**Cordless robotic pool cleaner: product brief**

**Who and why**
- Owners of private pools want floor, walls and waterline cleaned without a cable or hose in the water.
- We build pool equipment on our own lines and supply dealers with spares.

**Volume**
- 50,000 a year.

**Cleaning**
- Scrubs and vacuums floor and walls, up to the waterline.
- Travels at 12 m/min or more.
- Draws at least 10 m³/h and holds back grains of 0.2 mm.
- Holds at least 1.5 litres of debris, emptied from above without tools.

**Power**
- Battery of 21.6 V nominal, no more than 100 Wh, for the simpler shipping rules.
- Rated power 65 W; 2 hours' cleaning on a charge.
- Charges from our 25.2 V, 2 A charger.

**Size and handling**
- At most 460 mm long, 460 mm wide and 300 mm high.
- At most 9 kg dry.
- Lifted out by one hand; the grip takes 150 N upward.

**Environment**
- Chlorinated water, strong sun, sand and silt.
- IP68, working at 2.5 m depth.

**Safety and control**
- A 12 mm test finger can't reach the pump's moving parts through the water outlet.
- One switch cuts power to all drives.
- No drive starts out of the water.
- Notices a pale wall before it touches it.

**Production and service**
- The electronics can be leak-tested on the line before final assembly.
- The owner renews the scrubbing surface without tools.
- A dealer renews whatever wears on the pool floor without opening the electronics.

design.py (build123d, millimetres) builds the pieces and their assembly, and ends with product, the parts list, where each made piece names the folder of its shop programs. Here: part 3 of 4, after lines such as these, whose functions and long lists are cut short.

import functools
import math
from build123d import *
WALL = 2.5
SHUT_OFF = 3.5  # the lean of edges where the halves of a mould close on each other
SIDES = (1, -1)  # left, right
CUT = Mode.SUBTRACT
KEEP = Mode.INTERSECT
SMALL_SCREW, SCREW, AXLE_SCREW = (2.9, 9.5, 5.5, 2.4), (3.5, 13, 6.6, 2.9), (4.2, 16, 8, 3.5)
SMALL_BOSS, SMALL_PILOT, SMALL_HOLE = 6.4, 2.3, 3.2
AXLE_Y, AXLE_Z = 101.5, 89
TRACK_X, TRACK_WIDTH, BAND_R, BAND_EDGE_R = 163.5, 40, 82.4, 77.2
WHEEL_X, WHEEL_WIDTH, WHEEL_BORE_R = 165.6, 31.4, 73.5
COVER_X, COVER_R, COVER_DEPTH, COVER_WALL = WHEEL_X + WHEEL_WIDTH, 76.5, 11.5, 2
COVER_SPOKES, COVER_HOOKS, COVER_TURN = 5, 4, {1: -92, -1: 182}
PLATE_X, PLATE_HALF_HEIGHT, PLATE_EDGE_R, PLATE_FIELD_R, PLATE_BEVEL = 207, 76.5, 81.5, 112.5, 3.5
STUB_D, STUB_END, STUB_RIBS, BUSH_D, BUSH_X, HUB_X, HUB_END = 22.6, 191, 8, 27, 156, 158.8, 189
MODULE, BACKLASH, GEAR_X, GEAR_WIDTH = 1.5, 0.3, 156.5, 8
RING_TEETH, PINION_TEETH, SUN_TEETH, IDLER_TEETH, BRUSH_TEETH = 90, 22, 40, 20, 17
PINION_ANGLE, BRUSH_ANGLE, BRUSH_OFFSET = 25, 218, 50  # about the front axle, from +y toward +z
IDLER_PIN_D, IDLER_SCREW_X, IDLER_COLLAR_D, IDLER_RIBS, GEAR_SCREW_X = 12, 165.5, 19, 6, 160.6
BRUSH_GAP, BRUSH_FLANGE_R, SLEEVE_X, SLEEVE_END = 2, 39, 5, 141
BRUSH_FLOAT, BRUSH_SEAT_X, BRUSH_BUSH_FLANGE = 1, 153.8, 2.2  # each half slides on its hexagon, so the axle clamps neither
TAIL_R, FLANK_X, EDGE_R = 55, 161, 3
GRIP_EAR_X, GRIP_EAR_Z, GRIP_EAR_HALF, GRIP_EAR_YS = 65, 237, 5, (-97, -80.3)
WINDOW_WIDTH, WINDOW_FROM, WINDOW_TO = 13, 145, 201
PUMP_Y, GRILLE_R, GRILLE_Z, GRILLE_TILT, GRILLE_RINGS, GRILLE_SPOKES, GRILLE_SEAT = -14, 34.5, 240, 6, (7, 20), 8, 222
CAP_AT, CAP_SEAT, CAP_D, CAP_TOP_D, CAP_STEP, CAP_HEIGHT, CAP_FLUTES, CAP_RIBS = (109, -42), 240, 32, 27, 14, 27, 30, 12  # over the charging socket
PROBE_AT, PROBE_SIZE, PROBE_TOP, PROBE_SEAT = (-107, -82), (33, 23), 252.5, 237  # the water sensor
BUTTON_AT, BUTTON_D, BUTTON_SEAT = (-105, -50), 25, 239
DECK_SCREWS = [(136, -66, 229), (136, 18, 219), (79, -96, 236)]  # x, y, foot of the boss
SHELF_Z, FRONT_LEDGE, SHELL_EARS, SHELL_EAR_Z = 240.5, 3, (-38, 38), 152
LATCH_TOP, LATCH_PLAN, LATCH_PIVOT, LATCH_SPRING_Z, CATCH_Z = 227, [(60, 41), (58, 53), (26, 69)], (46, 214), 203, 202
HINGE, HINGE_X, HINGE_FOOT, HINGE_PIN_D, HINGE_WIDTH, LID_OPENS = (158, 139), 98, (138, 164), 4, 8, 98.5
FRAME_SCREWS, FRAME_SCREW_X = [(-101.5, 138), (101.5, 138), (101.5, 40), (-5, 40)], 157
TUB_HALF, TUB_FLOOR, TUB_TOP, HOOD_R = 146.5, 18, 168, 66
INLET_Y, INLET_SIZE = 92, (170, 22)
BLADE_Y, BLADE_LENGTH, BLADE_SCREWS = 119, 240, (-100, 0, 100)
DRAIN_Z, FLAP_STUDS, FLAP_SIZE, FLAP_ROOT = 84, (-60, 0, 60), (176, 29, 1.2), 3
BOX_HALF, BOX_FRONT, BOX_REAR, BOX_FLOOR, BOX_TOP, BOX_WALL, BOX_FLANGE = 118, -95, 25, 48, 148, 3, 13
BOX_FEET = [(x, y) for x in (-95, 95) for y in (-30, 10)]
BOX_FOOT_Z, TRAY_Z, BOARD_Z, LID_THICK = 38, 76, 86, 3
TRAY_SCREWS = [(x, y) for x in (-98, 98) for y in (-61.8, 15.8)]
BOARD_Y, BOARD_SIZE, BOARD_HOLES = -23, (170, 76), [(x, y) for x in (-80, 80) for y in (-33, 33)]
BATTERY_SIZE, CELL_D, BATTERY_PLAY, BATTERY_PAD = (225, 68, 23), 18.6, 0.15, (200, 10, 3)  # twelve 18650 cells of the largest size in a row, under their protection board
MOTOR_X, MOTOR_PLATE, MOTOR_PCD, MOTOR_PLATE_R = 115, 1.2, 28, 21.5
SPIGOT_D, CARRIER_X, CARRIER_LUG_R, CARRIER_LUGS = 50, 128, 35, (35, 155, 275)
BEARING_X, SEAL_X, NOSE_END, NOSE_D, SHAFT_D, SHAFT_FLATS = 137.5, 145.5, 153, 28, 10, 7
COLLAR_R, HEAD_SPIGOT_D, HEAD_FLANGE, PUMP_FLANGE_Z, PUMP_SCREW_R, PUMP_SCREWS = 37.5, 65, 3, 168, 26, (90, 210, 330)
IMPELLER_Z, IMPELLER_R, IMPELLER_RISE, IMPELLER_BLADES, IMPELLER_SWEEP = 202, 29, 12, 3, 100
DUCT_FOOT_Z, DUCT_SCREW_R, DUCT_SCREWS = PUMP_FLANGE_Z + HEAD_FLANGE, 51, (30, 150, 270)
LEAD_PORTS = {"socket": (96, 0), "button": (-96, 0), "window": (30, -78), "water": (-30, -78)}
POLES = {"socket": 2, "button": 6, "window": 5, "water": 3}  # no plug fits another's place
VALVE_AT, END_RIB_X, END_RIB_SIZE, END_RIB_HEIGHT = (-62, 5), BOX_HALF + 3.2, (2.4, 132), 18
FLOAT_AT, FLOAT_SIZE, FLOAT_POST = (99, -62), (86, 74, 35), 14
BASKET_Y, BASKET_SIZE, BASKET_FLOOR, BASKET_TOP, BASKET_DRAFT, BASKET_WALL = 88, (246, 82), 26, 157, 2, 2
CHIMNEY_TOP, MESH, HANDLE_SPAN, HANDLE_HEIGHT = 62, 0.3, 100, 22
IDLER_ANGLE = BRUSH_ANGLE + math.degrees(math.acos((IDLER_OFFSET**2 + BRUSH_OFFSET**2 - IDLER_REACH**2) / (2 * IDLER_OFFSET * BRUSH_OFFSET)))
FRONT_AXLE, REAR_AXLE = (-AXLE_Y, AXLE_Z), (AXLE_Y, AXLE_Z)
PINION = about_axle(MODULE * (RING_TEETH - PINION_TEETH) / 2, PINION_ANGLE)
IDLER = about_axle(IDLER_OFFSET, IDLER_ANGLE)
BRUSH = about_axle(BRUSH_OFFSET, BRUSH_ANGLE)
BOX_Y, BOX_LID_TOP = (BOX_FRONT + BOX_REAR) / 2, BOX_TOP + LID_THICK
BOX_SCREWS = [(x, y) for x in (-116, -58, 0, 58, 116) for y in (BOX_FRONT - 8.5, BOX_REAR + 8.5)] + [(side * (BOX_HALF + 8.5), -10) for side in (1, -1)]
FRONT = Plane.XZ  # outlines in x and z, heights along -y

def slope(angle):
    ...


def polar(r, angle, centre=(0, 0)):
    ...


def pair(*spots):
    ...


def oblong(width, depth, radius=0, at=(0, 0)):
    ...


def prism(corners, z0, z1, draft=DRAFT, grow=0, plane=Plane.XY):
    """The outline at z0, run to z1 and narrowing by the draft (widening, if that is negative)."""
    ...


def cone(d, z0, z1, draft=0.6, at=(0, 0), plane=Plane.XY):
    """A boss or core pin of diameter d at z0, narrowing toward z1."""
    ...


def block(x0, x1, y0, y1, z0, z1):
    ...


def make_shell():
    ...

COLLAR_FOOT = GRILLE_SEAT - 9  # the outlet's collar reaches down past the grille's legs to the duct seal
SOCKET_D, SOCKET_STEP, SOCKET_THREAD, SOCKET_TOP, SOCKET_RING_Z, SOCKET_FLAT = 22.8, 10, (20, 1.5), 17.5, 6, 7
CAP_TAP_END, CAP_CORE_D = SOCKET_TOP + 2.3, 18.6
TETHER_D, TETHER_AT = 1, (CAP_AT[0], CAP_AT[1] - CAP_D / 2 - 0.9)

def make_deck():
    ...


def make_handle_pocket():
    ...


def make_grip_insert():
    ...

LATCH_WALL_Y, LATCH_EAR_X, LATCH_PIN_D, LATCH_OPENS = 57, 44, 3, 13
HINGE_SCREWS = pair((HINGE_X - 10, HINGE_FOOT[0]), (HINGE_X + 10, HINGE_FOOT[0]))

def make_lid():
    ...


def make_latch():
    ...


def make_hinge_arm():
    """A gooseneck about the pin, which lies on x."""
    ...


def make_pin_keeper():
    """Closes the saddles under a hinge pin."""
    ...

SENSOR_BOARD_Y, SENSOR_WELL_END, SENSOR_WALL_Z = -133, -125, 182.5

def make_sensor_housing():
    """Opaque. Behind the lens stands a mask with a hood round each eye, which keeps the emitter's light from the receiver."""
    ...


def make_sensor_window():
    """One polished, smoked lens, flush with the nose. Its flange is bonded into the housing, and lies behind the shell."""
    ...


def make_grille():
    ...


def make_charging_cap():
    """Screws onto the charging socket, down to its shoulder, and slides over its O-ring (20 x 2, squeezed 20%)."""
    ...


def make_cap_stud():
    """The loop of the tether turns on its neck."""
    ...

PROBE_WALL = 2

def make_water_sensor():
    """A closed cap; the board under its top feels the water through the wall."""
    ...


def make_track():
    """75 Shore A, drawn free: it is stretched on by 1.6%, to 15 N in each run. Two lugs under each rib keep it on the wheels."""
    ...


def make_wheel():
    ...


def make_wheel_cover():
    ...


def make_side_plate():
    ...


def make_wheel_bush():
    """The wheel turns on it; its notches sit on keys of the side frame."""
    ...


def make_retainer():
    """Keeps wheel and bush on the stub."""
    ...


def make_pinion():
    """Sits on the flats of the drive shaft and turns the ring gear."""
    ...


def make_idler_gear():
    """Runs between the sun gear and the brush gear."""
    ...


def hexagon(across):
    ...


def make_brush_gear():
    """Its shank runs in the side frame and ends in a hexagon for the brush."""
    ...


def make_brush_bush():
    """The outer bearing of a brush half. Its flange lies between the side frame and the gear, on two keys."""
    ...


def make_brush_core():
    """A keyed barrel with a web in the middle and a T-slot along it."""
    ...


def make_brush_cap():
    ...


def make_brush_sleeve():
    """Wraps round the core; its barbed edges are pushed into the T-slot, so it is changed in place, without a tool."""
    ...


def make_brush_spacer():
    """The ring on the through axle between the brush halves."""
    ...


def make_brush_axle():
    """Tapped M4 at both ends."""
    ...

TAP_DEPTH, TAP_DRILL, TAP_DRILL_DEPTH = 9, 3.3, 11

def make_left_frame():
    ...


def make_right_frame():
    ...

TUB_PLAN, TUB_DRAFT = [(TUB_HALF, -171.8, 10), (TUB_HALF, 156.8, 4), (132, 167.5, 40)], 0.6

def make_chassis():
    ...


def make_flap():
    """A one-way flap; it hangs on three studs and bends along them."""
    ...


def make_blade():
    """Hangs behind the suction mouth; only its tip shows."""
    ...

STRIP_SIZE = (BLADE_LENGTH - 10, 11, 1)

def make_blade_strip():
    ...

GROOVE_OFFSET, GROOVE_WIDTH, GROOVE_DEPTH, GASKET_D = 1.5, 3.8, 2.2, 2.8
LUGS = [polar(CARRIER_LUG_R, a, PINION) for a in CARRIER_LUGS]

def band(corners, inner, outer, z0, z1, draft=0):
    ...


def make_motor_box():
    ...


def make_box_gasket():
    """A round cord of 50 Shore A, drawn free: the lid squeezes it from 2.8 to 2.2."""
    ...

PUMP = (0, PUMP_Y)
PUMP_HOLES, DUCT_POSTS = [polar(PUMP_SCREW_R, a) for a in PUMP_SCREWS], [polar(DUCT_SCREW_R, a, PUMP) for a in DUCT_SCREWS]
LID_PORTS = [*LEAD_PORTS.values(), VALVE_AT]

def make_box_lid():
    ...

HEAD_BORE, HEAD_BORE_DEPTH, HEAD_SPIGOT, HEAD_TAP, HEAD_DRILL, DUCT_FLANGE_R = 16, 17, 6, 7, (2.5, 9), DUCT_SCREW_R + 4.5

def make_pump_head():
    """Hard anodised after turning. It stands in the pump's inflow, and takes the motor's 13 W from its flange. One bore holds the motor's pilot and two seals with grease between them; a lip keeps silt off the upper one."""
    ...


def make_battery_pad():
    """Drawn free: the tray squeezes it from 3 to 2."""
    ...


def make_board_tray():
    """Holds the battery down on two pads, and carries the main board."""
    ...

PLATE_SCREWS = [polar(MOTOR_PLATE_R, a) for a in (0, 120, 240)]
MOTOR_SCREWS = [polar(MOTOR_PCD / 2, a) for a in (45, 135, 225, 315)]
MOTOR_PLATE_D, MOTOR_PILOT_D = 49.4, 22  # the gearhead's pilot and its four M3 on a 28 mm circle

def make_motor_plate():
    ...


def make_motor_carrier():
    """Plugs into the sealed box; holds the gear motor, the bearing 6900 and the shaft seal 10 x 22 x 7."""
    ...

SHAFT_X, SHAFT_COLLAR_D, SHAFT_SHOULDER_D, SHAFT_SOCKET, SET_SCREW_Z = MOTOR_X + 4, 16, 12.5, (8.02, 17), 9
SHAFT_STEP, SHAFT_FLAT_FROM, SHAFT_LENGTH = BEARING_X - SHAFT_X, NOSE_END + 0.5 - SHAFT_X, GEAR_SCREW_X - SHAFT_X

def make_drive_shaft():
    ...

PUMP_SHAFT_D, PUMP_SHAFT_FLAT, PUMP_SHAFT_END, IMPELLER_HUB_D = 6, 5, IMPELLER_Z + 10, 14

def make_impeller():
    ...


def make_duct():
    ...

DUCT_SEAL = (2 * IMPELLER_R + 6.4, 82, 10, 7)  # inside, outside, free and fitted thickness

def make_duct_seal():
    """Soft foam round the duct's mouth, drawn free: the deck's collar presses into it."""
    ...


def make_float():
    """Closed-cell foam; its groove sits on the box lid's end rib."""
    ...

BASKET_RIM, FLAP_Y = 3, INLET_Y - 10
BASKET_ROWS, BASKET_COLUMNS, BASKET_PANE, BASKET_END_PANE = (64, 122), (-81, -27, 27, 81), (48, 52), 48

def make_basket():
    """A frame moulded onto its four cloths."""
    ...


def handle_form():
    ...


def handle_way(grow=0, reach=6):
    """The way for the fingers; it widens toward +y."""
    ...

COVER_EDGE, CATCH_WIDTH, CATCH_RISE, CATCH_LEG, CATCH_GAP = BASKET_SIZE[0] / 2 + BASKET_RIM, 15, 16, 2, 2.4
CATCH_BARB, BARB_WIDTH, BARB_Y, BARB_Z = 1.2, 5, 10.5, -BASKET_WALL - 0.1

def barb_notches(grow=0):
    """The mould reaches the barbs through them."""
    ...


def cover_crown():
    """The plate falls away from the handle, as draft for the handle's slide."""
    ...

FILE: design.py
def make_basket_cover():
    """Moulded onto its cloth. Each catch is a hairpin spring with a finger tab and two barbs: 8 N opens it, at 0.6% strain."""
    width, depth = BASKET_SIZE
    inner, outer = COVER_EDGE + CATCH_GAP, COVER_EDGE + CATCH_GAP + CATCH_LEG
    hairpin = [(COVER_EDGE - CATCH_LEG, 1), (COVER_EDGE - CATCH_LEG + 0.2, CATCH_RISE, 2.9), (outer - 0.2, CATCH_RISE, 2.9), (outer, BARB_Z - 1), (inner, BARB_Z - 1),
               (inner - 0.2, CATCH_RISE - CATCH_LEG, 0.9), (COVER_EDGE + 0.2, CATCH_RISE - CATCH_LEG, 0.9), (COVER_EDGE, 1)]
    tab = [(inner, BARB_Z), (outer, BARB_Z), (outer + 0.1, -5.5), (outer + 2, -9), (outer + 0.4, -10), (inner + 0.1, -6.2)]
    barb = [(COVER_EDGE - CATCH_BARB, BARB_Z), (inner + 1, BARB_Z), (inner + 1, -6.2), (inner + 0.1, -6.2), (COVER_EDGE - CATCH_BARB, BARB_Z - 0.6)]
    cloth = make_cover_mesh()
    with BuildPart() as cover:
        with BuildSketch():
            RectangleRounded(2 * COVER_EDGE, depth + 2 * BASKET_RIM, 8 + BASKET_RIM)
            with GridLocations(56, 39, 4, 2):
                RectangleRounded(50, 22, 3, mode=CUT)
        extrude(amount=WALL + 0.6)
        add(cover_crown(), mode=KEEP)
        add([cloth, *barb_notches()], mode=CUT)
        add(band(oblong(width, depth, 8), -BASKET_WALL - 2, -BASKET_WALL - 0.3, 0, -4, 3))
        add(handle_form() - handle_way())
        for side in SIDES:
            spring, grip, hook = (prism([(side * c[0], *c[1:]) for c in corners], -20, 20, 0, plane=FRONT) for corners in (hairpin, tab, barb))
            add([spring & prism(oblong(400, CATCH_WIDTH), -4, CATCH_RISE + 1, SHUT_OFF), grip & prism(oblong(400, 2 * BARB_Y + BARB_WIDTH + 0.4), -11, BARB_Z, 0.6)])
            add([hook & prism(oblong(400, BARB_WIDTH, at=(0, y)), BARB_Z, -7, 0.6) for y in (BARB_Y, -BARB_Y)])
    return cover.part


SIDE_MESH, END_MESH, COVER_MESH = (219, 118), (55, 118), (230, 68)


def mesh_panel(size):
    """Polyester cloth with openings of 180 microns."""
    with BuildPart() as panel:
        with BuildSketch():
            RectangleRounded(*size, 2)
        extrude(amount=MESH)
    return panel.part


def make_side_mesh():
    return mesh_panel(SIDE_MESH)


def make_end_mesh():
    return mesh_panel(END_MESH)


def make_cover_mesh():
    return mesh_panel(COVER_MESH)


INLET_SEAL = (INLET_SIZE[0] + 4.6, INLET_SIZE[1] + 4.6, 10.3, 8, 8)  # opening, its radius, width and free thickness


def make_inlet_seal():
    """Soft open-cell foam, drawn free: the basket squeezes it from 8 to 5.5, with 10 N that the lid's latch holds."""
    length, width, radius, wide, thick = INLET_SEAL
    with BuildPart() as seal:
        with BuildSketch():
            RectangleRounded(length + 2 * wide, width + 2 * wide, radius + wide)
            RectangleRounded(length, width, radius, mode=CUT)
        extrude(amount=thick)
    return seal.part


BOARD_THICK, SENSOR_BOARD, WATER_BOARD = 1.6, (16.6, 59.6), (27.6, 17.6, 3.4)


def make_main_board():
    with BuildPart() as board:
        with BuildSketch():
            RectangleRounded(*BOARD_SIZE, 3)
            with Locations(*BOARD_HOLES):
                Circle(SMALL_HOLE / 2, mode=CUT)
            for (pins, pitch, *_), x, y in (PLUGS["battery"], PLUGS["pump"]):
                with Locations((x, y - BOARD_Y)):
                    with GridLocations(pitch, 0, pins, 1):
                        Circle(0.85, mode=CUT)
        extrude(amount=BOARD_THICK)
    return board.part


def make_sensor_board():
    with BuildPart() as board:
        with BuildSketch():
            SlotOverall(SENSOR_BOARD[1], SENSOR_BOARD[0], rotation=90)
        extrude(amount=BOARD_THICK)
    return board.part


def make_water_board():
    with BuildPart() as board:
        with BuildSketch():
            RectangleRounded(*WATER_BOARD)
        extrude(amount=BOARD_THICK)
    return board.part


LATCH_SPRING = (6, 0.5, LATCH_WALL_Y - LATCH_PLAN[0][1] - WALL)  # outside, wire, fitted length


def make_latch_spring():
    outer, wire, length = LATCH_SPRING
    with BuildPart() as spring:
        with BuildSketch():
            Circle(outer / 2)
            Circle(outer / 2 - wire, mode=CUT)
        extrude(amount=length)
    return spring.part



def revolved(*profile):
    with BuildPart() as part:
        with BuildSketch(Plane.XZ):
            Polygon(*profile, align=None)
        revolve(axis=Axis.Z)
    return part.part


def pan_screw(d, length, head, height, point=0.8):
    with BuildPart() as screw:
        add(revolved((0, -length), (d * (0.1 if point > 0.5 else 0.38), -length), (d / 2, point * d - length), (d / 2, 0), (head / 2, 0), (head / 2, 0.55 * height), (0.33 * head, height), (0, height)))
        with BuildSketch(Plane.XY.offset(height)):
            Rectangle(0.5 * head, 0.12 * head)
            Rectangle(0.12 * head, 0.5 * head)
        extrude(amount=-0.6 * height, mode=CUT)
    return screw.part


def make_button_screw():
    with BuildPart() as screw:
        add(revolved((0, -8), (1.55, -8), (2, -7.5), (2, 0), (3.8, 0), (3.8, 0.4), (3.2, 1.3), (1.6, 2.2), (0, 2.2)))
        add(prism(hexagon(2.5), 2.2, 0.7, 0), mode=CUT)
    return screw.part


def make_set_screw():
    with BuildPart() as screw:
        add(revolved((0, -5), (1.55, -5), (2, -4.5), (2, 0), (0, 0)))
        add(prism(hexagon(2), 0, -1.5, 0), mode=CUT)
    return screw.part


def ring(bore, outside, height):
    return revolved((bore / 2, 0), (outside / 2, 0), (outside / 2, height), (bore / 2, height))


def dowel(d, length):
    return revolved((0, 0), (0.4 * d, 0), (d / 2, 0.1 * d), (d / 2, length - 0.1 * d), (0.4 * d, length), (0, length))


def nut(d, across, height):
    with BuildPart() as part:
        with BuildSketch():
            RegularPolygon(across / 2, 6, major_radius=False)
            Circle(d / 2, mode=CUT)
        extrude(amount=height)
    return part.part


def shaft_seal(d, outside, width=7):
    """Two lips; the open side faces the water at +z."""
    r, o = d / 2, outside / 2
    return revolved((o - 0.4, 0), (o, 0.7), (o, width - 0.7), (o - 0.4, width), (o - 1.4, width), (o - 1.6, 2), (r + 2, 2), (r + 2.2, width - 0.4), (r + 1.5, width - 0.4),
                    (r, 5), (r + 1.3, 2), (r + 1.3, 1.2), (r, 0.7), (r, 0.3), (r + 1.5, 0))


GEARHEAD, MOTOR_CAN = 33, 57


def make_gearhead():
    with BuildPart() as head:
        add(revolved((0, -GEARHEAD), (18, -GEARHEAD), (18, -0.4), (17.6, 0), (MOTOR_PILOT_D / 2, 0), (MOTOR_PILOT_D / 2, 2.5), (4.1, 2.5), (4.1, -7), (0, -7)))
        add([cone(3, 0, -7, 0, at) for at in MOTOR_SCREWS], mode=CUT)
    return head.part


def make_drive_motor():
    end = -GEARHEAD - MOTOR_CAN
    with BuildPart() as motor:
        add(revolved((0, end - 2), (5.7, end - 2), (5.7, end), (17, end), (17.9, end + 1), (17.9, -GEARHEAD), (0, -GEARHEAD)))
        with Locations((11.8, 0, end - 2.5), (-11.8, 0, end - 2.5)):
            Box(0.5, 3.2, 7)  # terminals
    return motor.part


def make_gearhead_shaft():
    with BuildPart() as shaft:
        add(revolved((0, -7), (4, -7), (4, 19.6), (3.6, 20), (0, 20)))
        add(block(3, 5, -4, 4, 5, 20), mode=CUT)
    return shaft.part


PUMP_MOTOR_D, PUMP_MOTOR_LENGTH = 42, 62


def make_pump_motor():
    r = PUMP_MOTOR_D / 2
    with BuildPart() as motor:
        add(revolved((0, -PUMP_MOTOR_LENGTH), (r - 1, -PUMP_MOTOR_LENGTH), (r, 1 - PUMP_MOTOR_LENGTH), (r, -WALL), (29.5, -WALL), (29.5, 0), (HEAD_BORE / 2 - 0.02, 0), (HEAD_BORE / 2 - 0.02, 2.5), (3.1, 2.5), (3.1, -8),
                     (12.5, -8), (12.5, -52), (0, -52)))
        add([cone(SMALL_HOLE, 0, -WALL, 0, at) for at in PUMP_HOLES], mode=CUT)
    return motor.part


def make_pump_rotor():
    end, r = PUMP_SHAFT_END - PUMP_FLANGE_Z, PUMP_SHAFT_D / 2
    with BuildPart() as rotor:
        add(revolved((0, -51.8), (12, -51.8), (12, -8.2), (r, -8.2), (r, end - 0.4), (r - 0.4, end), (1.5, end), (1.5, end - 8), (0, end - 8)))
        add(block(PUMP_SHAFT_FLAT - r, r, -r, r, end - 13, end), mode=CUT)
    return rotor.part


def make_battery():
    length, width, height = BATTERY_SIZE
    sleeved = CELL_D + 0.6
    with BuildPart() as pack:
        with BuildSketch(FRONT):
            with Locations((0, sleeved / 2)):
                SlotOverall(length, sleeved)
            with Locations((0, height / 2)):
                Rectangle(length - sleeved, height)  # the protection board lies on the cells, between two spacers
        extrude(amount=width / 2, both=True)
    return pack.part


PORT_TOP, PLUG_TOP = 11.5, 36


def make_lid_socket():
    with BuildPart() as socket:
        add([revolved((0, -10), (6, -10), (6, 3.5), (5, 3.5), (5, PORT_TOP), (3.1, PORT_TOP), (3.1, 4), (0, 4)), nut(12, 15, 3.5)])
        add(block(2.4, 3.5, -0.5, 0.5, 3, PORT_TOP - 0.5))  # key
    return socket.part


def make_lead_plug():
    with BuildPart() as plug:
        add(revolved((0, 5), (3, 5), (3, PORT_TOP), (5, PORT_TOP), (5, 4.5), (7, 4.5), (7, 16), (5, 17), (5, 28), (3.2, 29), (2.5, PLUG_TOP), (0, PLUG_TOP)))
        add(block(2.3, 3.5, -0.6, 0.6, 4, PORT_TOP), mode=CUT)
    return plug.part


def make_test_valve():
    with BuildPart() as valve:
        add([revolved((0, -10), (6, -10), (6, 3.5), (4, 3.5), (4, 5), (5, 5), (5, 14), (4, 15), (0, 15)), nut(12, 15, 3.5)])
    return valve.part


def make_charging_socket():
    r, thread = SOCKET_D / 2, SOCKET_THREAD[0] / 2
    with BuildPart() as socket:
        add(revolved((0, -15), (4, -15), (6, -9), (8, -9), (8, 0), (r, 0), (r, SOCKET_RING_Z - 1.35), (r - 1.5, SOCKET_RING_Z - 1.35), (r - 1.5, SOCKET_RING_Z + 1.35), (r, SOCKET_RING_Z + 1.35),
                     (r, SOCKET_STEP), (thread, SOCKET_STEP), (thread, SOCKET_TOP - 0.8), (thread - 0.8, SOCKET_TOP), (7, SOCKET_TOP), (7, SOCKET_STEP), (0, SOCKET_STEP)))
        add(block(SOCKET_FLAT + 0.2, 9, -9, 9, -9, 0), mode=CUT)
        add([cone(2, SOCKET_STEP, SOCKET_TOP - 2, 0, (0, y)) for y in (-3, 3)] + [block(5.8, 7.2, -1, 1, SOCKET_STEP, SOCKET_TOP - 1)])  # pins and key
    return socket.part


BUTTON_TRAVEL = 2


def make_start_button():
    floor = -4.5 - BUTTON_TRAVEL
    return revolved((0, -18), (5, -18), (8, -12), (8, 0), (BUTTON_D / 2, 0), (BUTTON_D / 2, 4.5), (BUTTON_D / 2 - 1.5, 4.5), (7, 2.6), (6, 2.6), (6, -3), (7, -3), (7, floor), (0, floor))


def make_button_plunger():
    return revolved((0, -4.5), (6.9, -4.5), (6.9, -3), (5.95, -3), (5.95, 2.6), (0, 2.2))


def connector(pins, pitch, depth, height):
    """A keyed plug, seated in its header."""
    length = pitch * (pins - 1) + 4.9
    with BuildPart() as part:
        Box(length, depth, 0.7 * height, align=(Align.CENTER, Align.CENTER, Align.MIN))
        Box(length - 1.6, depth - 1.6, height, align=(Align.CENTER, Align.CENTER, Align.MIN))
        with Locations((0, -depth / 2, 0.5 * height)):
            Box(pitch, 1.2, 0.4 * height)  # key
    return part.part


LEAD_D, POTTING = 3, 4
SENSOR_LEAD_Z, WATER_BOARD_Z = -0.5, PROBE_TOP - PROBE_WALL


def make_sensor_potting():
    with BuildPart() as resin:
        with BuildSketch():
            SlotOverall(SENSOR_BOARD[1] + 0.6, SENSOR_BOARD[0] + 0.6, rotation=90)
            with Locations((0, SENSOR_LEAD_Z)):
                Circle(LEAD_D / 2 + 0.1, mode=CUT)
        extrude(amount=-POTTING)
    return resin.part


def make_water_potting():
    top = WATER_BOARD_Z - BOARD_THICK - PROBE_SEAT
    with BuildPart() as resin:
        add(prism(oblong(*PROBE_SIZE, 6), 0, top, 2, grow=-PROBE_WALL - 0.02) & block(-20, 20, -20, 20, top - 1.5 * POTTING, top))
        add([cone(LEAD_D + 0.2, 0, top, 0), prism(oblong(*WATER_BOARD), top - 1.4, top, 0, -2)], mode=CUT)  # the lead, and one room for the board's parts
    return resin.part


# ---------------------------------------------------------------- places

def outward(side, x, at, turn=0):
    """On an axis along x through at = (y, z): local z points out of that side, local x is turn degrees from +y toward +z."""
    return Location(Plane((side * x, *at), x_dir=(0, *polar(1, turn)), z_dir=(side, 0, 0)))


def up(x, y, z, turn=0):
    return Pos(x, y, z) * Rot(0, 0, turn)


def down(x, y, z):
    return Pos(x, y, z) * Rot(180, 0, 0)


WHEELS = [(side, axle) for side in SIDES for axle in (FRONT_AXLE, REAR_AXLE)]


def meshed(turn, count, other, direction):
    """The turn at which a gear of other teeth meshes, in that direction, with one of count teeth."""
    return turn + 180 + 180 / other + (direction - turn) * (1 + count / other)


PINION_TURN = PINION_ANGLE * (1 - RING_TEETH / PINION_TEETH)
IDLER_TURN = meshed(0, SUN_TEETH, IDLER_TEETH, IDLER_ANGLE)
BRUSH_TURN = meshed(IDLER_TURN, IDLER_TEETH, BRUSH_TEETH, math.degrees(math.atan2(BRUSH[1] - IDLER[1], BRUSH[0] - IDLER[0])))
ROLLER_TURN = BRUSH_TURN + 60  # one flat of the hexagon further
CARRIER_TURN, BRUSH_MIDDLE, WINDOW_Z = CARRIER_LUGS[0], (SLEEVE_X + SLEEVE_END) / 2, (WINDOW_FROM + WINDOW_TO) / 2
TAIL_Y = TUB_PLAN[-1][1] - (TUB_TOP - DRAIN_Z) * slope(TUB_DRAFT)
FLAP_PLACES = {"drain flap": Location(Plane((0, TAIL_Y, DRAIN_Z), (1, 0, 0), (0, 1, -slope(TUB_DRAFT)))), "inlet flap": Pos(0, FLAP_Y, CHIMNEY_TOP)}
SENSOR_PLACE = Location(Plane((0, SENSOR_BOARD_Y + BOARD_THICK, WINDOW_Z), (1, 0, 0), (0, -1, 0)))
GEAR_ENDS = [outward(side, GEAR_SCREW_X, at) for at in (PINION, BRUSH) for side in SIDES]

# Plugs on the main board: kind (pins, pitch, depth, height) and place
BATTERY_PLUG, POWER_PLUG = ((poles, 3.96, 8.5, 16.5) for poles in (4, 3))  # neither fits the other's header
XH_PLUGS = {poles: (poles, 2.5, 5.8, 9.8) for poles in POLES.values()}
PLUGS = {"battery": (BATTERY_PLUG, 67.5, 6), "pump": (POWER_PLUG, 38, 6), "left": (XH_PLUGS[2], 22, -30), "right": (XH_PLUGS[2], -22, -30),
         **{name: (XH_PLUGS[POLES[name]], *at) for name, at in {"socket": (76, -24), "water": (-66, 6), "window": (47, -24), "button": (-46, 6)}.items()}}


def plug_places(kind):
    return [up(x, y, BOARD_Z + BOARD_THICK) for plug, x, y in PLUGS.values() if plug == kind]


def mesh_place(way, half):
    """Flush in the inner face of the basket's wall that lies half a width out along way."""
    z = sum(BASKET_ROWS) / 2
    reach = half - BASKET_WALL - (BASKET_TOP - z) * slope(BASKET_DRAFT)
    return Location(Plane((way[0] * reach, BASKET_Y + way[1] * reach, z), (-way[1], way[0], 0), (way[0], way[1], -slope(BASKET_DRAFT))))


def basket_cloths():
    return [mesh_place((0, side), BASKET_SIZE[1] / 2) * make_side_mesh() for side in SIDES] + [mesh_place((side, 0), BASKET_SIZE[0] / 2) * make_end_mesh() for side in SIDES]


if __name__ == "__main__":
    track, wheel, cover, plate, bush, retainer = make_track(), make_wheel(), make_wheel_cover(), make_side_plate(), make_wheel_bush(), make_retainer()
    pinion, idler, brush_gear, brush_bush = make_pinion(), make_idler_gear(), make_brush_gear(), make_brush_bush()
    sleeve, core, brush_cap, arm, keeper = make_brush_sleeve(), make_brush_core(), make_brush_cap(), make_hinge_arm(), make_pin_keeper()
    carrier, motor_plate, shaft, flap, foam = make_motor_carrier(), make_motor_plate(), make_drive_shaft(), make_flap(), make_float()
    gearhead, motor, gearhead_shaft, lid_socket, lead_plug = make_gearhead(), make_drive_motor(), make_gearhead_shaft(), make_lid_socket(), make_lead_plug()
    side_mesh, end_mesh, set_screw, button_screw, battery_pad = make_side_mesh(), make_end_mesh(), make_set_screw(), make_button_screw(), make_battery_pad()
    small_screw, screw, axle_screw, machine_screw = pan_screw(*SMALL_SCREW), pan_screw(*SCREW), pan_screw(*AXLE_SCREW), pan_screw(3, 6, 5.6, 2.4, 0.12)
    washer, thin_nut, seal, inner_ring, outer_ring = ring(4.3, 12, 1), nut(12, 18, 6), shaft_seal(SHAFT_D, 22), ring(SHAFT_D, 13.8, 6), ring(14, 22, 6)
    o_ring, hinge_pin, latch_pin = Solid.make_torus(SPIGOT_D / 2 + 1, 1.25), dowel(HINGE_PIN_D, 14), dowel(LATCH_PIN_D, 14)
    xh_plugs = {poles: connector(*kind) for poles, kind in XH_PLUGS.items()}
    pump_screw, pump_seal, panel_nut, idler_washer = pan_screw(3, 8, 5.6, 2.4, 0.12), shaft_seal(PUMP_SHAFT_D, HEAD_BORE + 0.06), nut(16, 19, 3), ring(5.3, 15, 1.2)
    assembly = Compound(children=[
        make_chassis(),  # Chassis-1
        make_left_frame(),  # Left frame-1
        make_right_frame(),  # Right frame-1
        *[outward(side, FRAME_SCREW_X + WALL, at) * screw for side in SIDES for at in FRAME_SCREWS],  # Frame screw
        FLAP_PLACES["drain flap"] * flap,  # Flap-1
        up(0, BLADE_Y, TUB_FLOOR) * make_blade(),  # Blade-1
        down(0, BLADE_Y, TUB_FLOOR - WALL) * make_blade_strip(),  # Blade strip-1
        *[down(x, BLADE_Y, TUB_FLOOR - WALL - STRIP_SIZE[2]) * small_screw for x in BLADE_SCREWS],  # Blade screw
        up(0, INLET_Y, TUB_FLOOR + WALL) * make_inlet_seal(),  # Inlet seal-1
        *[outward(side, TRACK_X, (0, AXLE_Z)) * track for side in SIDES],  # Track
        *[outward(side, WHEEL_X, axle) * wheel for side, axle in WHEELS],  # Wheel
        *[outward(side, COVER_X, axle, COVER_TURN[side]) * cover for side, axle in WHEELS],  # Wheel cover
        *[outward(side, BUSH_X, axle) * bush for side, axle in WHEELS],  # Wheel bush
        *[outward(side, STUB_END, axle) * retainer for side, axle in WHEELS],  # Retainer
        *[outward(side, STUB_END + WALL, axle) * axle_screw for side, axle in WHEELS],  # Axle screw
        *[outward(side, PLATE_X, (0, AXLE_Z)) * plate for side in SIDES],  # Side plate
        *[outward(side, GEAR_X, PINION, PINION_TURN) * pinion for side in SIDES],  # Pinion
        *[outward(side, GEAR_X, IDLER, IDLER_TURN) * idler for side in SIDES],  # Idler gear
        *[outward(side, GEAR_X, BRUSH, BRUSH_TURN) * brush_gear for side in SIDES],  # Brush gear
        *[place * washer for place in GEAR_ENDS],  # Gear washer
        *[place * Pos(0, 0, 1) * button_screw for place in GEAR_ENDS],  # Gear screw
        *[outward(side, IDLER_SCREW_X, IDLER) * idler_washer for side in SIDES],  # Idler washer
        *[outward(side, IDLER_SCREW_X + 1.2, IDLER) * axle_screw for side in SIDES],  # Idler screw
        *[outward(side, BRUSH_SEAT_X, BRUSH) * brush_bush for side in SIDES],  # Brush bush
        *[outward(side, BRUSH_MIDDLE, BRUSH, ROLLER_TURN) * core for side in SIDES],  # Brush core
        *[outward(side, BRUSH_MIDDLE, BRUSH, ROLLER_TURN) * sleeve for side in SIDES],  # Brush sleeve
        *[outward(side * end, end * x, BRUSH, ROLLER_TURN) * brush_cap for side in SIDES for end, x in ((1, SLEEVE_END), (-1, SLEEVE_X))],  # Brush cap
        outward(1, 0, BRUSH) * make_brush_spacer(),  # Brush spacer-1
        outward(1, 0, BRUSH) * make_brush_axle(),  # Brush axle-1
        make_motor_box(),  # Motor box-1
        *[down(*at, BOX_FOOT_Z - WALL) * screw for at in BOX_FEET],  # Box foot screw
        up(0, BOARD_Y, BOX_FLOOR + BOX_WALL) * make_battery(),  # Battery-1
        *[up(0, BOARD_Y + side * 28, TRAY_Z - BATTERY_PAD[2]) * battery_pad for side in SIDES],  # Battery pad
        up(0, 0, TRAY_Z) * make_board_tray(),  # Board tray-1
        *[up(*at, TRAY_Z + 2) * small_screw for at in TRAY_SCREWS],  # Tray screw
        up(0, BOARD_Y, BOARD_Z) * make_main_board(),  # Main board-1
        *[up(x, y + BOARD_Y, BOARD_Z + BOARD_THICK) * small_screw for x, y in BOARD_HOLES],  # Board screw
        plug_places(BATTERY_PLUG)[0] * connector(*BATTERY_PLUG),  # Battery connector-1
        plug_places(POWER_PLUG)[0] * connector(*POWER_PLUG),  # Power connector-1
        *[place * xh_plugs[2] for place in plug_places(XH_PLUGS[2])],  # Two-pole connector
        *[place * xh_plugs[3] for place in plug_places(XH_PLUGS[3])],  # Three-pole connector
        *[place * xh_plugs[5] for place in plug_places(XH_PLUGS[5])],  # Signal connector
        *[place * xh_plugs[6] for place in plug_places(XH_PLUGS[6])],  # Six-pole connector
        *[outward(side, MOTOR_X, PINION, CARRIER_TURN) * gearhead for side in SIDES],  # Gearhead
        *[outward(side, MOTOR_X, PINION, CARRIER_TURN) * motor for side in SIDES],  # Drive motor
        *[outward(side, MOTOR_X, PINION, PINION_TURN) * gearhead_shaft for side in SIDES],  # Gearhead shaft
        *[outward(side, MOTOR_X, PINION, CARRIER_TURN) * motor_plate for side in SIDES],  # Motor plate
        *[outward(side, MOTOR_X + MOTOR_PLATE, PINION, CARRIER_TURN) * Pos(*at) * machine_screw for side in SIDES for at in MOTOR_SCREWS],  # Motor screw
        *[outward(side, MOTOR_X, PINION, CARRIER_TURN) * down(*at, 0) * small_screw for side in SIDES for at in PLATE_SCREWS],  # Plate screw
        *[outward(side, SHAFT_X, PINION, PINION_TURN) * shaft for side in SIDES],  # Drive shaft
        *[outward(side, SHAFT_X + SET_SCREW_Z, PINION, PINION_TURN) * Pos(SHAFT_COLLAR_D / 2, 0) * Rot(0, 90, 0) * set_screw for side in SIDES],  # Set screw
        *[outward(side, CARRIER_X, PINION, CARRIER_TURN) * carrier for side in SIDES],  # Motor carrier
        *[outward(side, BEARING_X, PINION) * inner_ring for side in SIDES],  # Bearing inner ring
        *[outward(side, BEARING_X, PINION) * outer_ring for side in SIDES],  # Bearing outer ring
        *[outward(side, SEAL_X, PINION) * seal for side in SIDES],  # Drive seal
        *[outward(side, CARRIER_X - 1.8, PINION) * o_ring for side in SIDES],  # Carrier O-ring
        *[outward(side, CARRIER_X + 3, at) * screw for side in SIDES for at in LUGS],  # Carrier screw
        up(0, BOX_Y, BOX_TOP - GROOVE_DEPTH) * make_box_gasket(),  # Box gasket-1
        make_box_lid(),  # Box lid-1
        *[up(*at, BOX_LID_TOP) * screw for at in BOX_SCREWS],  # Box screw
        up(*LEAD_PORTS["socket"], BOX_LID_TOP) * lid_socket,  # Supply socket-1
        up(*LEAD_PORTS["socket"], BOX_LID_TOP) * lead_plug,  # Supply plug-1
        up(*LEAD_PORTS["window"], BOX_LID_TOP) * lid_socket,  # Signal socket-1
        up(*LEAD_PORTS["window"], BOX_LID_TOP) * lead_plug,  # Signal plug-1
        up(*LEAD_PORTS["button"], BOX_LID_TOP) * lid_socket,  # Button socket-1
        up(*LEAD_PORTS["button"], BOX_LID_TOP) * lead_plug,  # Button plug-1
        up(*LEAD_PORTS["water"], BOX_LID_TOP) * lid_socket,  # Water socket-1
        up(*LEAD_PORTS["water"], BOX_LID_TOP) * lead_plug,  # Water plug-1
        up(*VALVE_AT, BOX_LID_TOP) * make_test_valve(),  # Test valve-1
        *[down(*at, BOX_TOP) * thin_nut for at in LID_PORTS],  # Port nut
        up(*PUMP, PUMP_FLANGE_Z) * make_pump_head(),  # Pump head-1
        up(*PUMP, PUMP_FLANGE_Z - 1.8) * Solid.make_torus(HEAD_SPIGOT_D / 2 + 1, 1.25),  # Head O-ring-1
        up(*PUMP, PUMP_FLANGE_Z) * make_pump_motor(),  # Pump motor-1
        up(*PUMP, PUMP_FLANGE_Z) * make_pump_rotor(),  # Pump rotor-1
        *[Pos(*PUMP) * down(*at, PUMP_FLANGE_Z - WALL) * pump_screw for at in PUMP_HOLES],  # Pump screw
        *[up(*PUMP, PUMP_FLANGE_Z + HEAD_BORE_DEPTH - drop) * pump_seal for drop in (7, 14)],  # Pump seal
        up(*PUMP, IMPELLER_Z) * make_impeller(),  # Impeller-1
        up(*PUMP, PUMP_SHAFT_END + WALL) * machine_screw,  # Impeller screw-1
        up(*PUMP, DUCT_FOOT_Z) * make_duct(),  # Duct-1
        *[up(*at, DUCT_FOOT_Z + WALL) * screw for at in DUCT_POSTS],  # Duct screw
        up(*PUMP, COLLAR_FOOT - DUCT_SEAL[3]) * make_duct_seal(),  # Duct seal-1
        *[up(*at, BOX_LID_TOP, turn) * foam for at, turn in zip(pair(FLOAT_AT), (0, 180))],  # Float
        *[up(*at, BOX_LID_TOP + FLOAT_POST) * washer for at in pair(FLOAT_AT)],  # Float washer
        *[up(*at, BOX_LID_TOP + FLOAT_POST + 1) * screw for at in pair(FLOAT_AT)],  # Float screw
        make_basket(),  # Basket-1
        *[mesh_place((0, side), BASKET_SIZE[1] / 2) * side_mesh for side in SIDES],  # Side mesh
        *[mesh_place((side, 0), BASKET_SIZE[0] / 2) * end_mesh for side in SIDES],  # End mesh
        FLAP_PLACES["inlet flap"] * flap,  # Flap-2
        up(0, BASKET_Y, BASKET_TOP) * make_basket_cover(),  # Basket cover-1
        up(0, BASKET_Y, BASKET_TOP) * make_cover_mesh(),  # Cover mesh-1
        make_shell(),  # Shell-1
        *[outward(side, FLANK_X + 0.2, (y, SHELL_EAR_Z)) * screw for side in SIDES for y in SHELL_EARS],  # Shell screw
        make_sensor_housing(),  # Sensor housing-1
        make_sensor_window(),  # Sensor window-1
        SENSOR_PLACE * make_sensor_board(),  # Sensor board-1
        SENSOR_PLACE * make_sensor_potting(),  # Sensor potting-1
        make_deck(),  # Deck-1
        *[down(x, y, z - WALL + 0.3) * screw for x, y, z in pair(*DECK_SCREWS)],  # Deck screw
        make_handle_pocket(),  # Handle pocket-1
        make_grip_insert(),  # Grip insert-1
        *[down(*at, GRIP_EAR_Z) * small_screw for at in pair(*[(GRIP_EAR_X, y) for y in GRIP_EAR_YS])],  # Handle screw
        up(*PUMP, GRILLE_SEAT) * make_grille(),  # Grille-1
        up(*CAP_AT, CAP_SEAT) * make_charging_socket(),  # Charging socket-1
        up(*CAP_AT, CAP_SEAT + SOCKET_RING_Z) * Solid.make_torus(SOCKET_D / 2 - 0.7, 1),  # Cap O-ring-1
        down(*CAP_AT, CAP_SEAT - WALL) * panel_nut,  # Socket nut-1

        up(*CAP_AT, CAP_SEAT) * make_charging_cap(),  # Charging cap-1
        up(*CAP_AT, CAP_SEAT + CAP_HEIGHT) * make_cap_stud(),  # Cap stud-1
        up(*PROBE_AT, PROBE_SEAT) * make_water_sensor(),  # Water sensor-1
        down(*PROBE_AT, WATER_BOARD_Z) * make_water_board(),  # Water board-1
        up(*PROBE_AT, PROBE_SEAT) * make_water_potting(),  # Water potting-1
        up(*BUTTON_AT, BUTTON_SEAT) * make_start_button(),  # Start button-1
        up(*BUTTON_AT, BUTTON_SEAT) * make_button_plunger(),  # Button plunger-1
        down(*BUTTON_AT, BUTTON_SEAT - WALL) * panel_nut,  # Button nut-1
        make_lid(),  # Filter lid-1
        make_latch(),  # Latch-1
        Location(Plane((0, LATCH_WALL_Y, LATCH_SPRING_Z), (1, 0, 0), (0, -1, 0))) * make_latch_spring(),  # Latch spring-1
        *[outward(side, LATCH_EAR_X - 4.5, LATCH_PIVOT) * latch_pin for side in SIDES],  # Latch pin
        *[Pos(side * HINGE_X, *HINGE) * arm for side in SIDES],  # Hinge arm
        *[down(*at, HINGE_FOOT[1] - 3) * small_screw for at in HINGE_SCREWS],  # Arm screw
        *[outward(side, HINGE_X - 7, HINGE) * hinge_pin for side in SIDES],  # Hinge pin
        *[up(side * HINGE_X, HINGE[0], HINGE[1] - 6) * keeper for side in SIDES],  # Pin keeper
        *[down(x, HINGE[0], HINGE[1] - 6 - WALL) * small_screw for x, in pair((HINGE_X - 15,), (HINGE_X + 15,))],  # Keeper screw
    ])

    def made(material, finish, *names, **more):
        return {name: {"folder": name.lower().replace(" ", "_"), "material": material, "finish": finish, **more} for name in names}

    def stainless(bought, *names):
        return {name: {"bought": bought, "material": "stainless steel 316", "finish": "stainless steel"} for name in names}

    def unit(bought, material, finish, grams, *threads):
        return {"bought": bought, "material": material, "finish": finish, "grams": grams, **({"threads": list(threads)} if threads else {})}

    def thread(male, d, pitch, z0, z1, at=(0, 0)):
        return {"male": male, "d": d, "pitch": pitch, "from": [*at, z0], "to": [*at, z1]}

    def copies(name, first, last=None):
        """name-1 to name-first, or name-first to name-last."""
        return [f"{name}-{k}" for k in (range(first, last + 1) if last else range(1, first + 1))]

    def put(what, way=None, travel=30, **more):
        return {"put": [what] if isinstance(what, str) else what, **({"from": list(way), "travel": travel} if way else {}), **more}

    def group(name, *steps):
        return {"group": name, "steps": list(steps)}

    def hinge(name, at, axis=(1, 0, 0), on="body", **more):
        return {"name": name, "type": "hinge", "on": on, "moves": name, "at": list(at), "axis": list(axis), **more}

    ABOVE, BELOW, AHEAD, BEHIND = (0, 0, 1), (0, 0, -1), (0, -1, 0), (0, 1, 0)
    HANDS = [(1, 1, "left"), (2, -1, "right")]
    GEAR_MOTOR = "planetary gear motor 36 mm, 24 V, 200 rpm, 0.9 N m"
    PUMP_MOTOR = "brushless motor 42 mm with flange, 24 V, 40 W, 3000 rpm, 0.12 N m, two ball bearings"
    POWER_SWITCH = "latching on and off push switch M16, IP68, 36 V 2 A, with three-colour charge light, potted lead"
    PORTS = {"Supply": "socket", "Signal": "window", "Button": "button", "Water": "water"}
    HEADERS = {"Two-pole connector": 2, "Three-pole connector": 3, "Signal connector": 5, "Six-pole connector": 6}
    BOARD_PLUGS = ["Battery connector-1", "Power connector-1"] + [plug for name, poles in HEADERS.items() for plug in copies(name, len(plug_places(XH_PLUGS[poles])))]
    DRIVE_RATIO, SENSOR_LEAD = RING_TEETH / PINION_TEETH, (0, SENSOR_BOARD_Y + BOARD_THICK, WINDOW_Z + SENSOR_LEAD_Z)

    def drive_steps(k, side, name):
        out, back = (side, 0, 0), (-side, 0, 0)
        return [group(f"{name} carrier", put(f"Motor carrier-{k}"), put([f"Bearing outer ring-{k}", f"Bearing inner ring-{k}"], back, 40), put(f"Drive seal-{k}", out), put(f"Carrier O-ring-{k}", back)),
                group(f"{name} drive", put([f"Gearhead-{k}", f"Drive motor-{k}", f"Gearhead shaft-{k}"]), put(f"Motor plate-{k}", out), put(copies("Motor screw", 4 * k - 3, 4 * k), out),
                      put(f"Drive shaft-{k}", out), put(f"Set screw-{k}", (0, *polar(1, PINION_TURN))), put(f"@{name} carrier", out, 60), put(copies("Plate screw", 3 * k - 2, 3 * k), back, 120))]

    def brush_steps(k, side, name):
        return [group(f"{name} brush", put(f"Brush core-{k}"), put(f"Brush cap-{2 * k - 1}", (side, 0, 0)), put(f"Brush cap-{2 * k}", (-side, 0, 0)), put(f"Brush sleeve-{k}", in_place="opened")),
                put(f"@{name} brush", (0, -1, -0.3), 150), put(f"Brush gear-{k}", (side, 0, 0), 60)]

    def side_steps(k, side, name):
        out, both_wheels = (side, 0, 0), lambda piece: copies(piece, 2 * k - 1, 2 * k)
        return [put(f"Pinion-{k}", out, 50), put(f"Idler gear-{k}", out, 50), put([f"Gear washer-{k}", f"Idler washer-{k}"], out, 50), put([f"Gear screw-{k}", f"Idler screw-{k}"], out, 50),
                put(both_wheels("Shell screw"), out, 50), put(both_wheels("Wheel bush"), out, 60), put(both_wheels("Wheel"), out, 60), put(f"Track-{k}", in_place="opened"), put(both_wheels("Retainer"), out),
                put(both_wheels("Axle screw"), out, 40), put(both_wheels("Wheel cover"), out), put(f"Side plate-{k}", out, 40)]

    def lead(d, colour, *points):
        return {"d": d, "finish": f"{colour} rubber", "through": [["body", list(at), list(way)] for at, way in points]}

    def plug_top(name, shift=0):
        kind, x, y = PLUGS[name]
        return x + shift, y, BOARD_Z + BOARD_THICK + kind[3]

    def looped(d, *corners):
        """A lead that runs from corner to corner, with bends of four diameters' radius."""
        points = [Vector(corner) for corner in corners]
        ways = [(b - a).normalized() for a, b in zip(points, points[1:])]
        bends = [(corner + way * (side * 4 * d * slope(a.get_angle(b) / 2)), way) for corner, a, b in zip(points[1:], ways, ways[1:]) for side, way in ((-1, a), (1, b))]
        return lead(d, "black", (points[0], ways[0]), *bends, (points[-1], ways[-1]))

    def inner_lead(name, high, low, *corners):
        """From a socket of the box lid, down to one level, round the corners, and from another level to its header."""
        header = plug_top(name)
        return looped(LEAD_D, (*LEAD_PORTS[name], BOX_LID_TOP - 10), (*LEAD_PORTS[name], high), *corners, (*header[:2], low), header)

    def outer_lead(name, *corners):
        return looped(LEAD_D, (*LEAD_PORTS[name], BOX_LID_TOP + PLUG_TOP), (*LEAD_PORTS[name], BOX_LID_TOP + PLUG_TOP + 14), *corners)

    def deck_lead(name, side, at, tail):
        return outer_lead(name, (side * 96, 28, 201), (side * 52, 28, 205), (side * 52, -14, 210), (at[0], -14, tail - 13), (*at, tail - 13), (*at, tail))

    def tether():
        """Its loop turns on the stud's neck; its other end is knotted under the deck."""
        (x, y), neck = CAP_AT, CAP_SEAT + CAP_HEIGHT + 0.7
        return lead(TETHER_D, "black", ((x, y - 2.5, neck), AHEAD), ((x, y - 20, neck), AHEAD), ((x, y - 30, neck - 9), BELOW), ((x, y - 22, neck - 17), BEHIND),
                    ((*TETHER_AT, CAP_SEAT + 5), BELOW), ((*TETHER_AT, CAP_SEAT - WALL), BELOW))

    def motor_leads(side, name):
        near, far = ((side * (MOTOR_X - GEARHEAD - MOTOR_CAN - 5), *polar(11.8, CARRIER_TURN + a, PINION)) for a in (0, 180))
        return [lead(1.5, "red", (near, BEHIND), ((side * 21, -32.5, 108), (side * 0.4, 0.4, -1)), (plug_top(name, side * 1.25), BELOW)),
                lead(1.5, "black", (far, BEHIND), ((side * 14, -44, 104), BEHIND), (plug_top(name, -side * 1.25), BELOW))]

    product = {
        "name": "Cordless tracked pool cleaning robot",
        "yearly": 50000,
        "pieces": {
            **made("ASA", "#46566a paint", "Shell"),
            **made("ASA", "#272935 plastic", "Deck", "Filter lid", "Grip insert", "Grille", "Cap stud"),
            **made("ASA", "#272935 plastic", "Charging cap", threads=[thread(False, *SOCKET_THREAD, SOCKET_STEP, CAP_TAP_END)]),
            **made("ASA", "#2bb3f5 plastic", "Handle pocket", "Latch"),
            **made("ASA", "#1d1d20 plastic", "Wheel cover", "Side plate", "Water sensor"),
            **made("ASA", "#0b0c10 plastic", "Sensor housing"),
            **made("PC", "#14161c clear plastic", "Sensor window"),
            **made("ABS", "#1e2026 plastic", "Chassis", "Left frame", "Right frame", "Brush core", "Brush cap", "Duct", "Board tray"),
            **made("ABS", "white plastic", "Basket", "Basket cover"),
            **made("PC-ABS", "#33363c plastic", "Motor box", "Box lid"),
            **made("acetal (POM)", "#1d1d20 plastic", "Wheel", "Pin keeper", "Brush spacer"),
            # no nylon in what runs under water: it would swell by more than the play; the water cools and lubricates the acetal gears
            **made("PBT-GF30", "#1d1d20 plastic", "Hinge arm", "Retainer"),
            **made("acetal (POM)", "white plastic", "Pinion", "Idler gear", "Brush gear"),
            **made("HDPE", "#1d1d20 plastic", "Wheel bush", "Brush bush"),
            **made("PP-GF30", "#45484e plastic", "Motor carrier"),
            **made("PP-GF30", "#e3c98f plastic", "Impeller"),
            **made("rubber EPDM", "#1b1b1d rubber", "Track", "Blade"),
            **made("silicone", "#1b1b1d rubber", "Brush sleeve", "Flap"),
            **made("silicone", "#c8502c rubber", "Box gasket"),
            **made("foam", "light grey foam", "Float", "Inlet seal", "Duct seal", "Battery pad"),
            **made("fabric", "light grey fabric", "Side mesh", "End mesh", "Cover mesh"),
            **made("aluminium 6061-T6", "dark grey anodised aluminium", "Pump head", threads=[thread(False, 3, 0.5, 0, HEAD_TAP, at) for at in PUMP_HOLES]),
            **made("galvanised steel DX51D", "zinc steel", "Motor plate"),
            **made("stainless steel 316", "stainless steel", "Blade strip"),
            **made("stainless steel 316", "stainless steel", "Brush axle", threads=[thread(False, 4, 0.7, side * GEAR_SCREW_X, side * (GEAR_SCREW_X - TAP_DEPTH)) for side in SIDES]),
            **made("stainless steel 316", "stainless steel", "Drive shaft", threads=[thread(False, 4, 0.7, SHAFT_LENGTH, SHAFT_LENGTH - TAP_DEPTH),
                                                                                    {"male": False, "d": 4, "pitch": 0.7, "from": [8, 0, SET_SCREW_Z], "to": [4, 0, SET_SCREW_Z]}]),
            **made("stainless steel 304", "stainless steel", "Latch spring"),
            **made("FR4", "green", "Main board", "Sensor board", "Water board"),
            **stainless("TAPPING 3.5x13", "Frame screw", "Duct screw", "Box foot screw", "Carrier screw", "Box screw", "Float screw", "Shell screw", "Deck screw"),
            **stainless("TAPPING 2.9x9.5", "Blade screw", "Tray screw", "Board screw", "Plate screw", "Handle screw", "Arm screw", "Keeper screw"),
            **stainless("TAPPING 4.2x16", "Axle screw", "Idler screw"),
            **stainless("ISO7380 M4x8 with locking patch", "Gear screw"),
            **stainless("ISO7045 M3x6 with locking patch", "Motor screw", "Impeller screw"),
            **stainless("ISO7045 M3x8 with locking patch", "Pump screw"),
            **stainless("ISO4026 M4x5 with locking patch", "Set screw"),
            **stainless("large washer ISO7093 M4, 12 x 1, stainless", "Gear washer", "Float washer"),
            **stainless("large washer ISO7093 M5, 15 x 1.2, stainless", "Idler washer"),
            **stainless("ISO4035 M12x1.5", "Port nut"),
            **stainless("ISO2338 4x14", "Hinge pin"),
            **stainless("half-length grooved dowel ISO 8741, 3 x 14, stainless", "Latch pin"),
            "Bearing inner ring": {"bought": "BEARING 6900"},
            "Bearing outer ring": {"bought": "BEARING 6900"},
            **{name: {"bought": f"ORING {size}", "material": "rubber EPDM"} for name, size in (("Carrier O-ring", "50x2.5"), ("Head O-ring", "65x2.5"), ("Cap O-ring", "20x2"))},
            "Drive seal": unit("rotary shaft seal 10 x 22 x 7, type AS, FKM, stainless spring", "rubber FKM", "black rubber", 4.6),
            "Pump seal": unit("rotary shaft seal 6 x 16 x 7, type AS, FKM, stainless spring, packed with grease", "rubber FKM", "black rubber", 2.4),
            "Gearhead": unit(GEAR_MOTOR, "steel and zinc", "steel", 152, *[thread(False, 3, 0.5, 0, -7, at) for at in MOTOR_SCREWS]),
            "Drive motor": unit(GEAR_MOTOR, "zinc steel", "grey zinc steel", 215),
            "Gearhead shaft": unit(GEAR_MOTOR, "steel C45", "steel", 11),
            "Pump motor": unit(PUMP_MOTOR, "aluminium and steel", "black paint", 350),
            "Pump rotor": unit(PUMP_MOTOR, "stainless steel 316", "stainless steel", 110, thread(False, 3, 0.5, PUMP_SHAFT_END - PUMP_FLANGE_Z, PUMP_SHAFT_END - PUMP_FLANGE_Z - 8)),
            "Battery": unit("lithium-ion battery pack 6S2P 18650, 21.6 V, 4600 mAh, with 10 A protection board and thermistor", "cells in shrink sleeve", "blue plastic", 600),
            **{f"{kind} socket": unit(f"waterproof panel socket, {POLES[port]} poles, 30 V 3 A, IP68, with sealing washer and potted lead", "PBT-GF30", "black plastic", 7,
                                      thread(True, 12, 1.5, 0, -10), thread(True, 10, 1, 3.5, PORT_TOP)) for kind, port in PORTS.items()},
            **{f"{kind} plug": unit(f"waterproof cable plug, {POLES[port]} poles, 30 V 3 A, IP68, keyed, with screw collar and moulded strain relief", "PBT-GF30", "black plastic", 9,
                                    thread(False, 10, 1, 4.5, PORT_TOP)) for kind, port in PORTS.items()},
            "Test valve": unit("pressure relief and leak test valve M12 x 1.5 with O-ring, opens outward at 0.25 bar", "nickel-plated brass", "nickel", 14, thread(True, 12, 1.5, 0, -10)),
            "Charging socket": unit("two-pin charging socket M16, keyed, IP68, 30 V 3 A, with M20 cap thread and potted lead", "PBT-GF30", "black plastic", 14, thread(True, 16, 1, 0, -9),
                                    thread(True, *SOCKET_THREAD, SOCKET_STEP, SOCKET_TOP)),
            "Start button": unit(POWER_SWITCH, "PC", "#15151a plastic", 11, thread(True, 16, 1, 0, -12)),
            "Button plunger": unit(POWER_SWITCH, "PC", "#15151a plastic", 1),
            **{name: unit("panel nut M16 x 1", "stainless steel 316", "stainless steel", 3, thread(False, 16, 1, 0, 3)) for name in ("Button nut", "Socket nut")},
            "Battery connector": unit("JST VH header and plug, 4 poles, 10 A", "PA6", "white plastic", 2.1),
            "Power connector": unit("JST VH header and plug, 3 poles, 10 A", "PA6", "white plastic", 1.6),
            **{name: unit(f"JST XH header and plug, {poles} poles, 3 A", "PA6", "white plastic", round(0.1 + 0.14 * poles, 1)) for name, poles in HEADERS.items()},
            "Sensor potting": unit("polyurethane potting resin", "resin", "black plastic", 5),
            "Water potting": unit("polyurethane potting resin", "resin", "black plastic", 4),
        },
        "bodies": {
            "body": ["Chassis-1"],
            **{f"{name} {part}": members for k, _, name in HANDS for part, members in {
                "wheel": [f"Wheel-{2 * k - 1}", f"Wheel cover-{2 * k - 1}"],
                "rear wheel": [f"Wheel-{2 * k}", f"Wheel cover-{2 * k}"],
                "pinion": [f"{piece}-{k}" for piece in ("Drive shaft", "Gearhead shaft", "Set screw", "Bearing inner ring", "Pinion", "Gear washer", "Gear screw")],
                "idler": [f"Idler gear-{k}"],
                "brush": [f"Brush core-{k}", f"Brush sleeve-{k}", f"Brush gear-{k}", *copies("Brush cap", 2 * k - 1, 2 * k)]
                # axle and spacer float in both brush halves and clamp neither; they are listed with the left one
                + (["Brush axle-1", "Brush spacer-1", *copies("Gear washer", 3, 4), *copies("Gear screw", 3, 4)] if k == 1 else [])}.items()},
            "impeller": ["Impeller-1", "Pump rotor-1", "Impeller screw-1"],
            "cap": ["Charging cap-1", "Cap stud-1"],
            "lid": ["Filter lid-1", "Latch spring-1", *copies("Latch pin", 2), *copies("Hinge arm", 2), *copies("Hinge pin", 2), *copies("Arm screw", 4)],
            "latch": ["Latch-1"],
            "button": ["Button plunger-1"],
            "basket": ["Basket-1", "Basket cover-1", "Cover mesh-1", "Flap-2", *copies("Side mesh", 2), *copies("End mesh", 2)],
        },
        "joins": [
            *[[f"Wheel cover-{k}", f"Wheel-{k}", "snap"] for k in range(1, 5)],
            *[join for k, _, name in HANDS for join in (
                [f"Side plate-{k}", f"{name.title()} frame-1", "snap"],
                [f"Bearing outer ring-{k}", f"Motor carrier-{k}", "press"], [f"Drive seal-{k}", f"Motor carrier-{k}", "press"], [f"Latch pin-{k}", "Filter lid-1", "press"],
                [f"Hinge pin-{k}", f"Hinge arm-{k}", "press"],
                [f"Brush cap-{2 * k - 1}", f"Brush core-{k}", "glue"], [f"Brush cap-{2 * k}", f"Brush core-{k}", "glue"],
                [f"Side mesh-{k}", "Basket-1", "overmould"], [f"End mesh-{k}", "Basket-1", "overmould"],
                [f"Pump seal-{k}", "Pump head-1", "press"], [f"Battery pad-{k}", "Board tray-1", "glue"])],
            *[[plug, "Main board-1", "solder"] for plug in BOARD_PLUGS],
            ["Cover mesh-1", "Basket cover-1", "overmould"], ["Basket cover-1", "Basket-1", "snap"], ["Duct seal-1", "Duct-1", "glue"],
            ["Grille-1", "Deck-1", "snap"], ["Flap-1", "Chassis-1", "snap"], ["Flap-2", "Basket-1", "snap"], ["Inlet seal-1", "Chassis-1", "glue"],
            ["Sensor window-1", "Sensor housing-1", "glue"], ["Sensor housing-1", "Shell-1", "glue"], ["Sensor potting-1", "Sensor housing-1", "glue"], ["Sensor potting-1", "Sensor board-1", "glue"],
            ["Water sensor-1", "Deck-1", "glue"], ["Water potting-1", "Water sensor-1", "glue"], ["Water potting-1", "Water board-1", "glue"], ["Cap stud-1", "Charging cap-1", "glue"],
        ],
        "joints": [
            *[hinge(f"{name} {part}", (side * x, *at)) for _, side, name in HANDS for part, x, at in (
                ("wheel", WHEEL_X, FRONT_AXLE), ("rear wheel", WHEEL_X, REAR_AXLE), ("pinion", GEAR_X, PINION), ("idler", GEAR_X, IDLER), ("brush", BRUSH_MIDDLE, BRUSH))],
            hinge("impeller", (*PUMP, IMPELLER_Z), ABOVE),
            {"name": "cap", "type": "screw", "on": "body", "moves": "cap", "at": [*CAP_AT, CAP_SEAT], "axis": list(ABOVE), "pitch": SOCKET_THREAD[1], "range": [0, 360 * (SOCKET_TOP - SOCKET_STEP) / SOCKET_THREAD[1]],
             "comes_out": True, "holds_by": ["Cap O-ring-1", "Charging cap-1"]},
            {"name": "button", "type": "slide", "on": "body", "moves": "button", "at": [*BUTTON_AT, BUTTON_SEAT], "axis": list(BELOW), "range": [0, BUTTON_TRAVEL],
             "holds_by": ["Button plunger-1", "Start button-1"]},
            hinge("lid", (0, *HINGE), (-1, 0, 0), range=[0, LID_OPENS], after={"latch": LATCH_OPENS}, holds_by="hand"),
            hinge("latch", (0, *LATCH_PIVOT), on="lid", range=[0, LATCH_OPENS]),
            {"name": "basket", "type": "slide", "on": "body", "moves": "basket", "at": [0, BASKET_Y, BASKET_TOP], "axis": list(ABOVE), "range": [0, 210], "comes_out": True, "holds_by": "hand",
             "after": {"latch": LATCH_OPENS, "lid": LID_OPENS}},
        ],
        "stops": [{"joint": "cap", "at": 0, "between": ["Charging cap-1", "Charging socket-1"]}]
        + [{"joint": "button", "at": at, "between": ["Button plunger-1", "Start button-1"]} for at in (0, BUTTON_TRAVEL)]
        + [{"joint": "latch", "at": at, "between": ["Latch-1", "Filter lid-1"]} for at in (0, LATCH_OPENS)]
        + [{"joint": "lid", "at": 0, "between": ["Filter lid-1", "Shell-1"]}, {"joint": "lid", "at": LID_OPENS, "between": ["Hinge arm-1", "Shell-1"]},
           {"joint": "basket", "at": 0, "between": ["Basket-1", "Chassis-1"]}],
        "couples": [couple for k, _, name in HANDS for couple in (
            {"follows": f"{name} pinion", "drive": f"{name} wheel", "ratio": DRIVE_RATIO, "between": [f"Pinion-{k}", f"Wheel-{2 * k - 1}"]},
            {"follows": f"{name} idler", "drive": f"{name} wheel", "ratio": -SUN_TEETH / IDLER_TEETH, "between": [f"Idler gear-{k}", f"Wheel-{2 * k - 1}"]},
            {"follows": f"{name} brush", "drive": f"{name} idler", "ratio": -IDLER_TEETH / BRUSH_TEETH, "between": [f"Brush gear-{k}", f"Idler gear-{k}"]},
            {"follows": f"{name} rear wheel", "drive": f"{name} wheel", "between": [f"Wheel-{2 * k}", f"Wheel-{2 * k - 1}"], "belt": f"Track-{k}"})],
        "springs": [{"copy": "Latch spring-1", "from": ["lid", [0, LATCH_WALL_Y, LATCH_SPRING_Z]], "to": ["latch", [0, LATCH_WALL_Y - LATCH_SPRING[2], LATCH_SPRING_Z]]}],
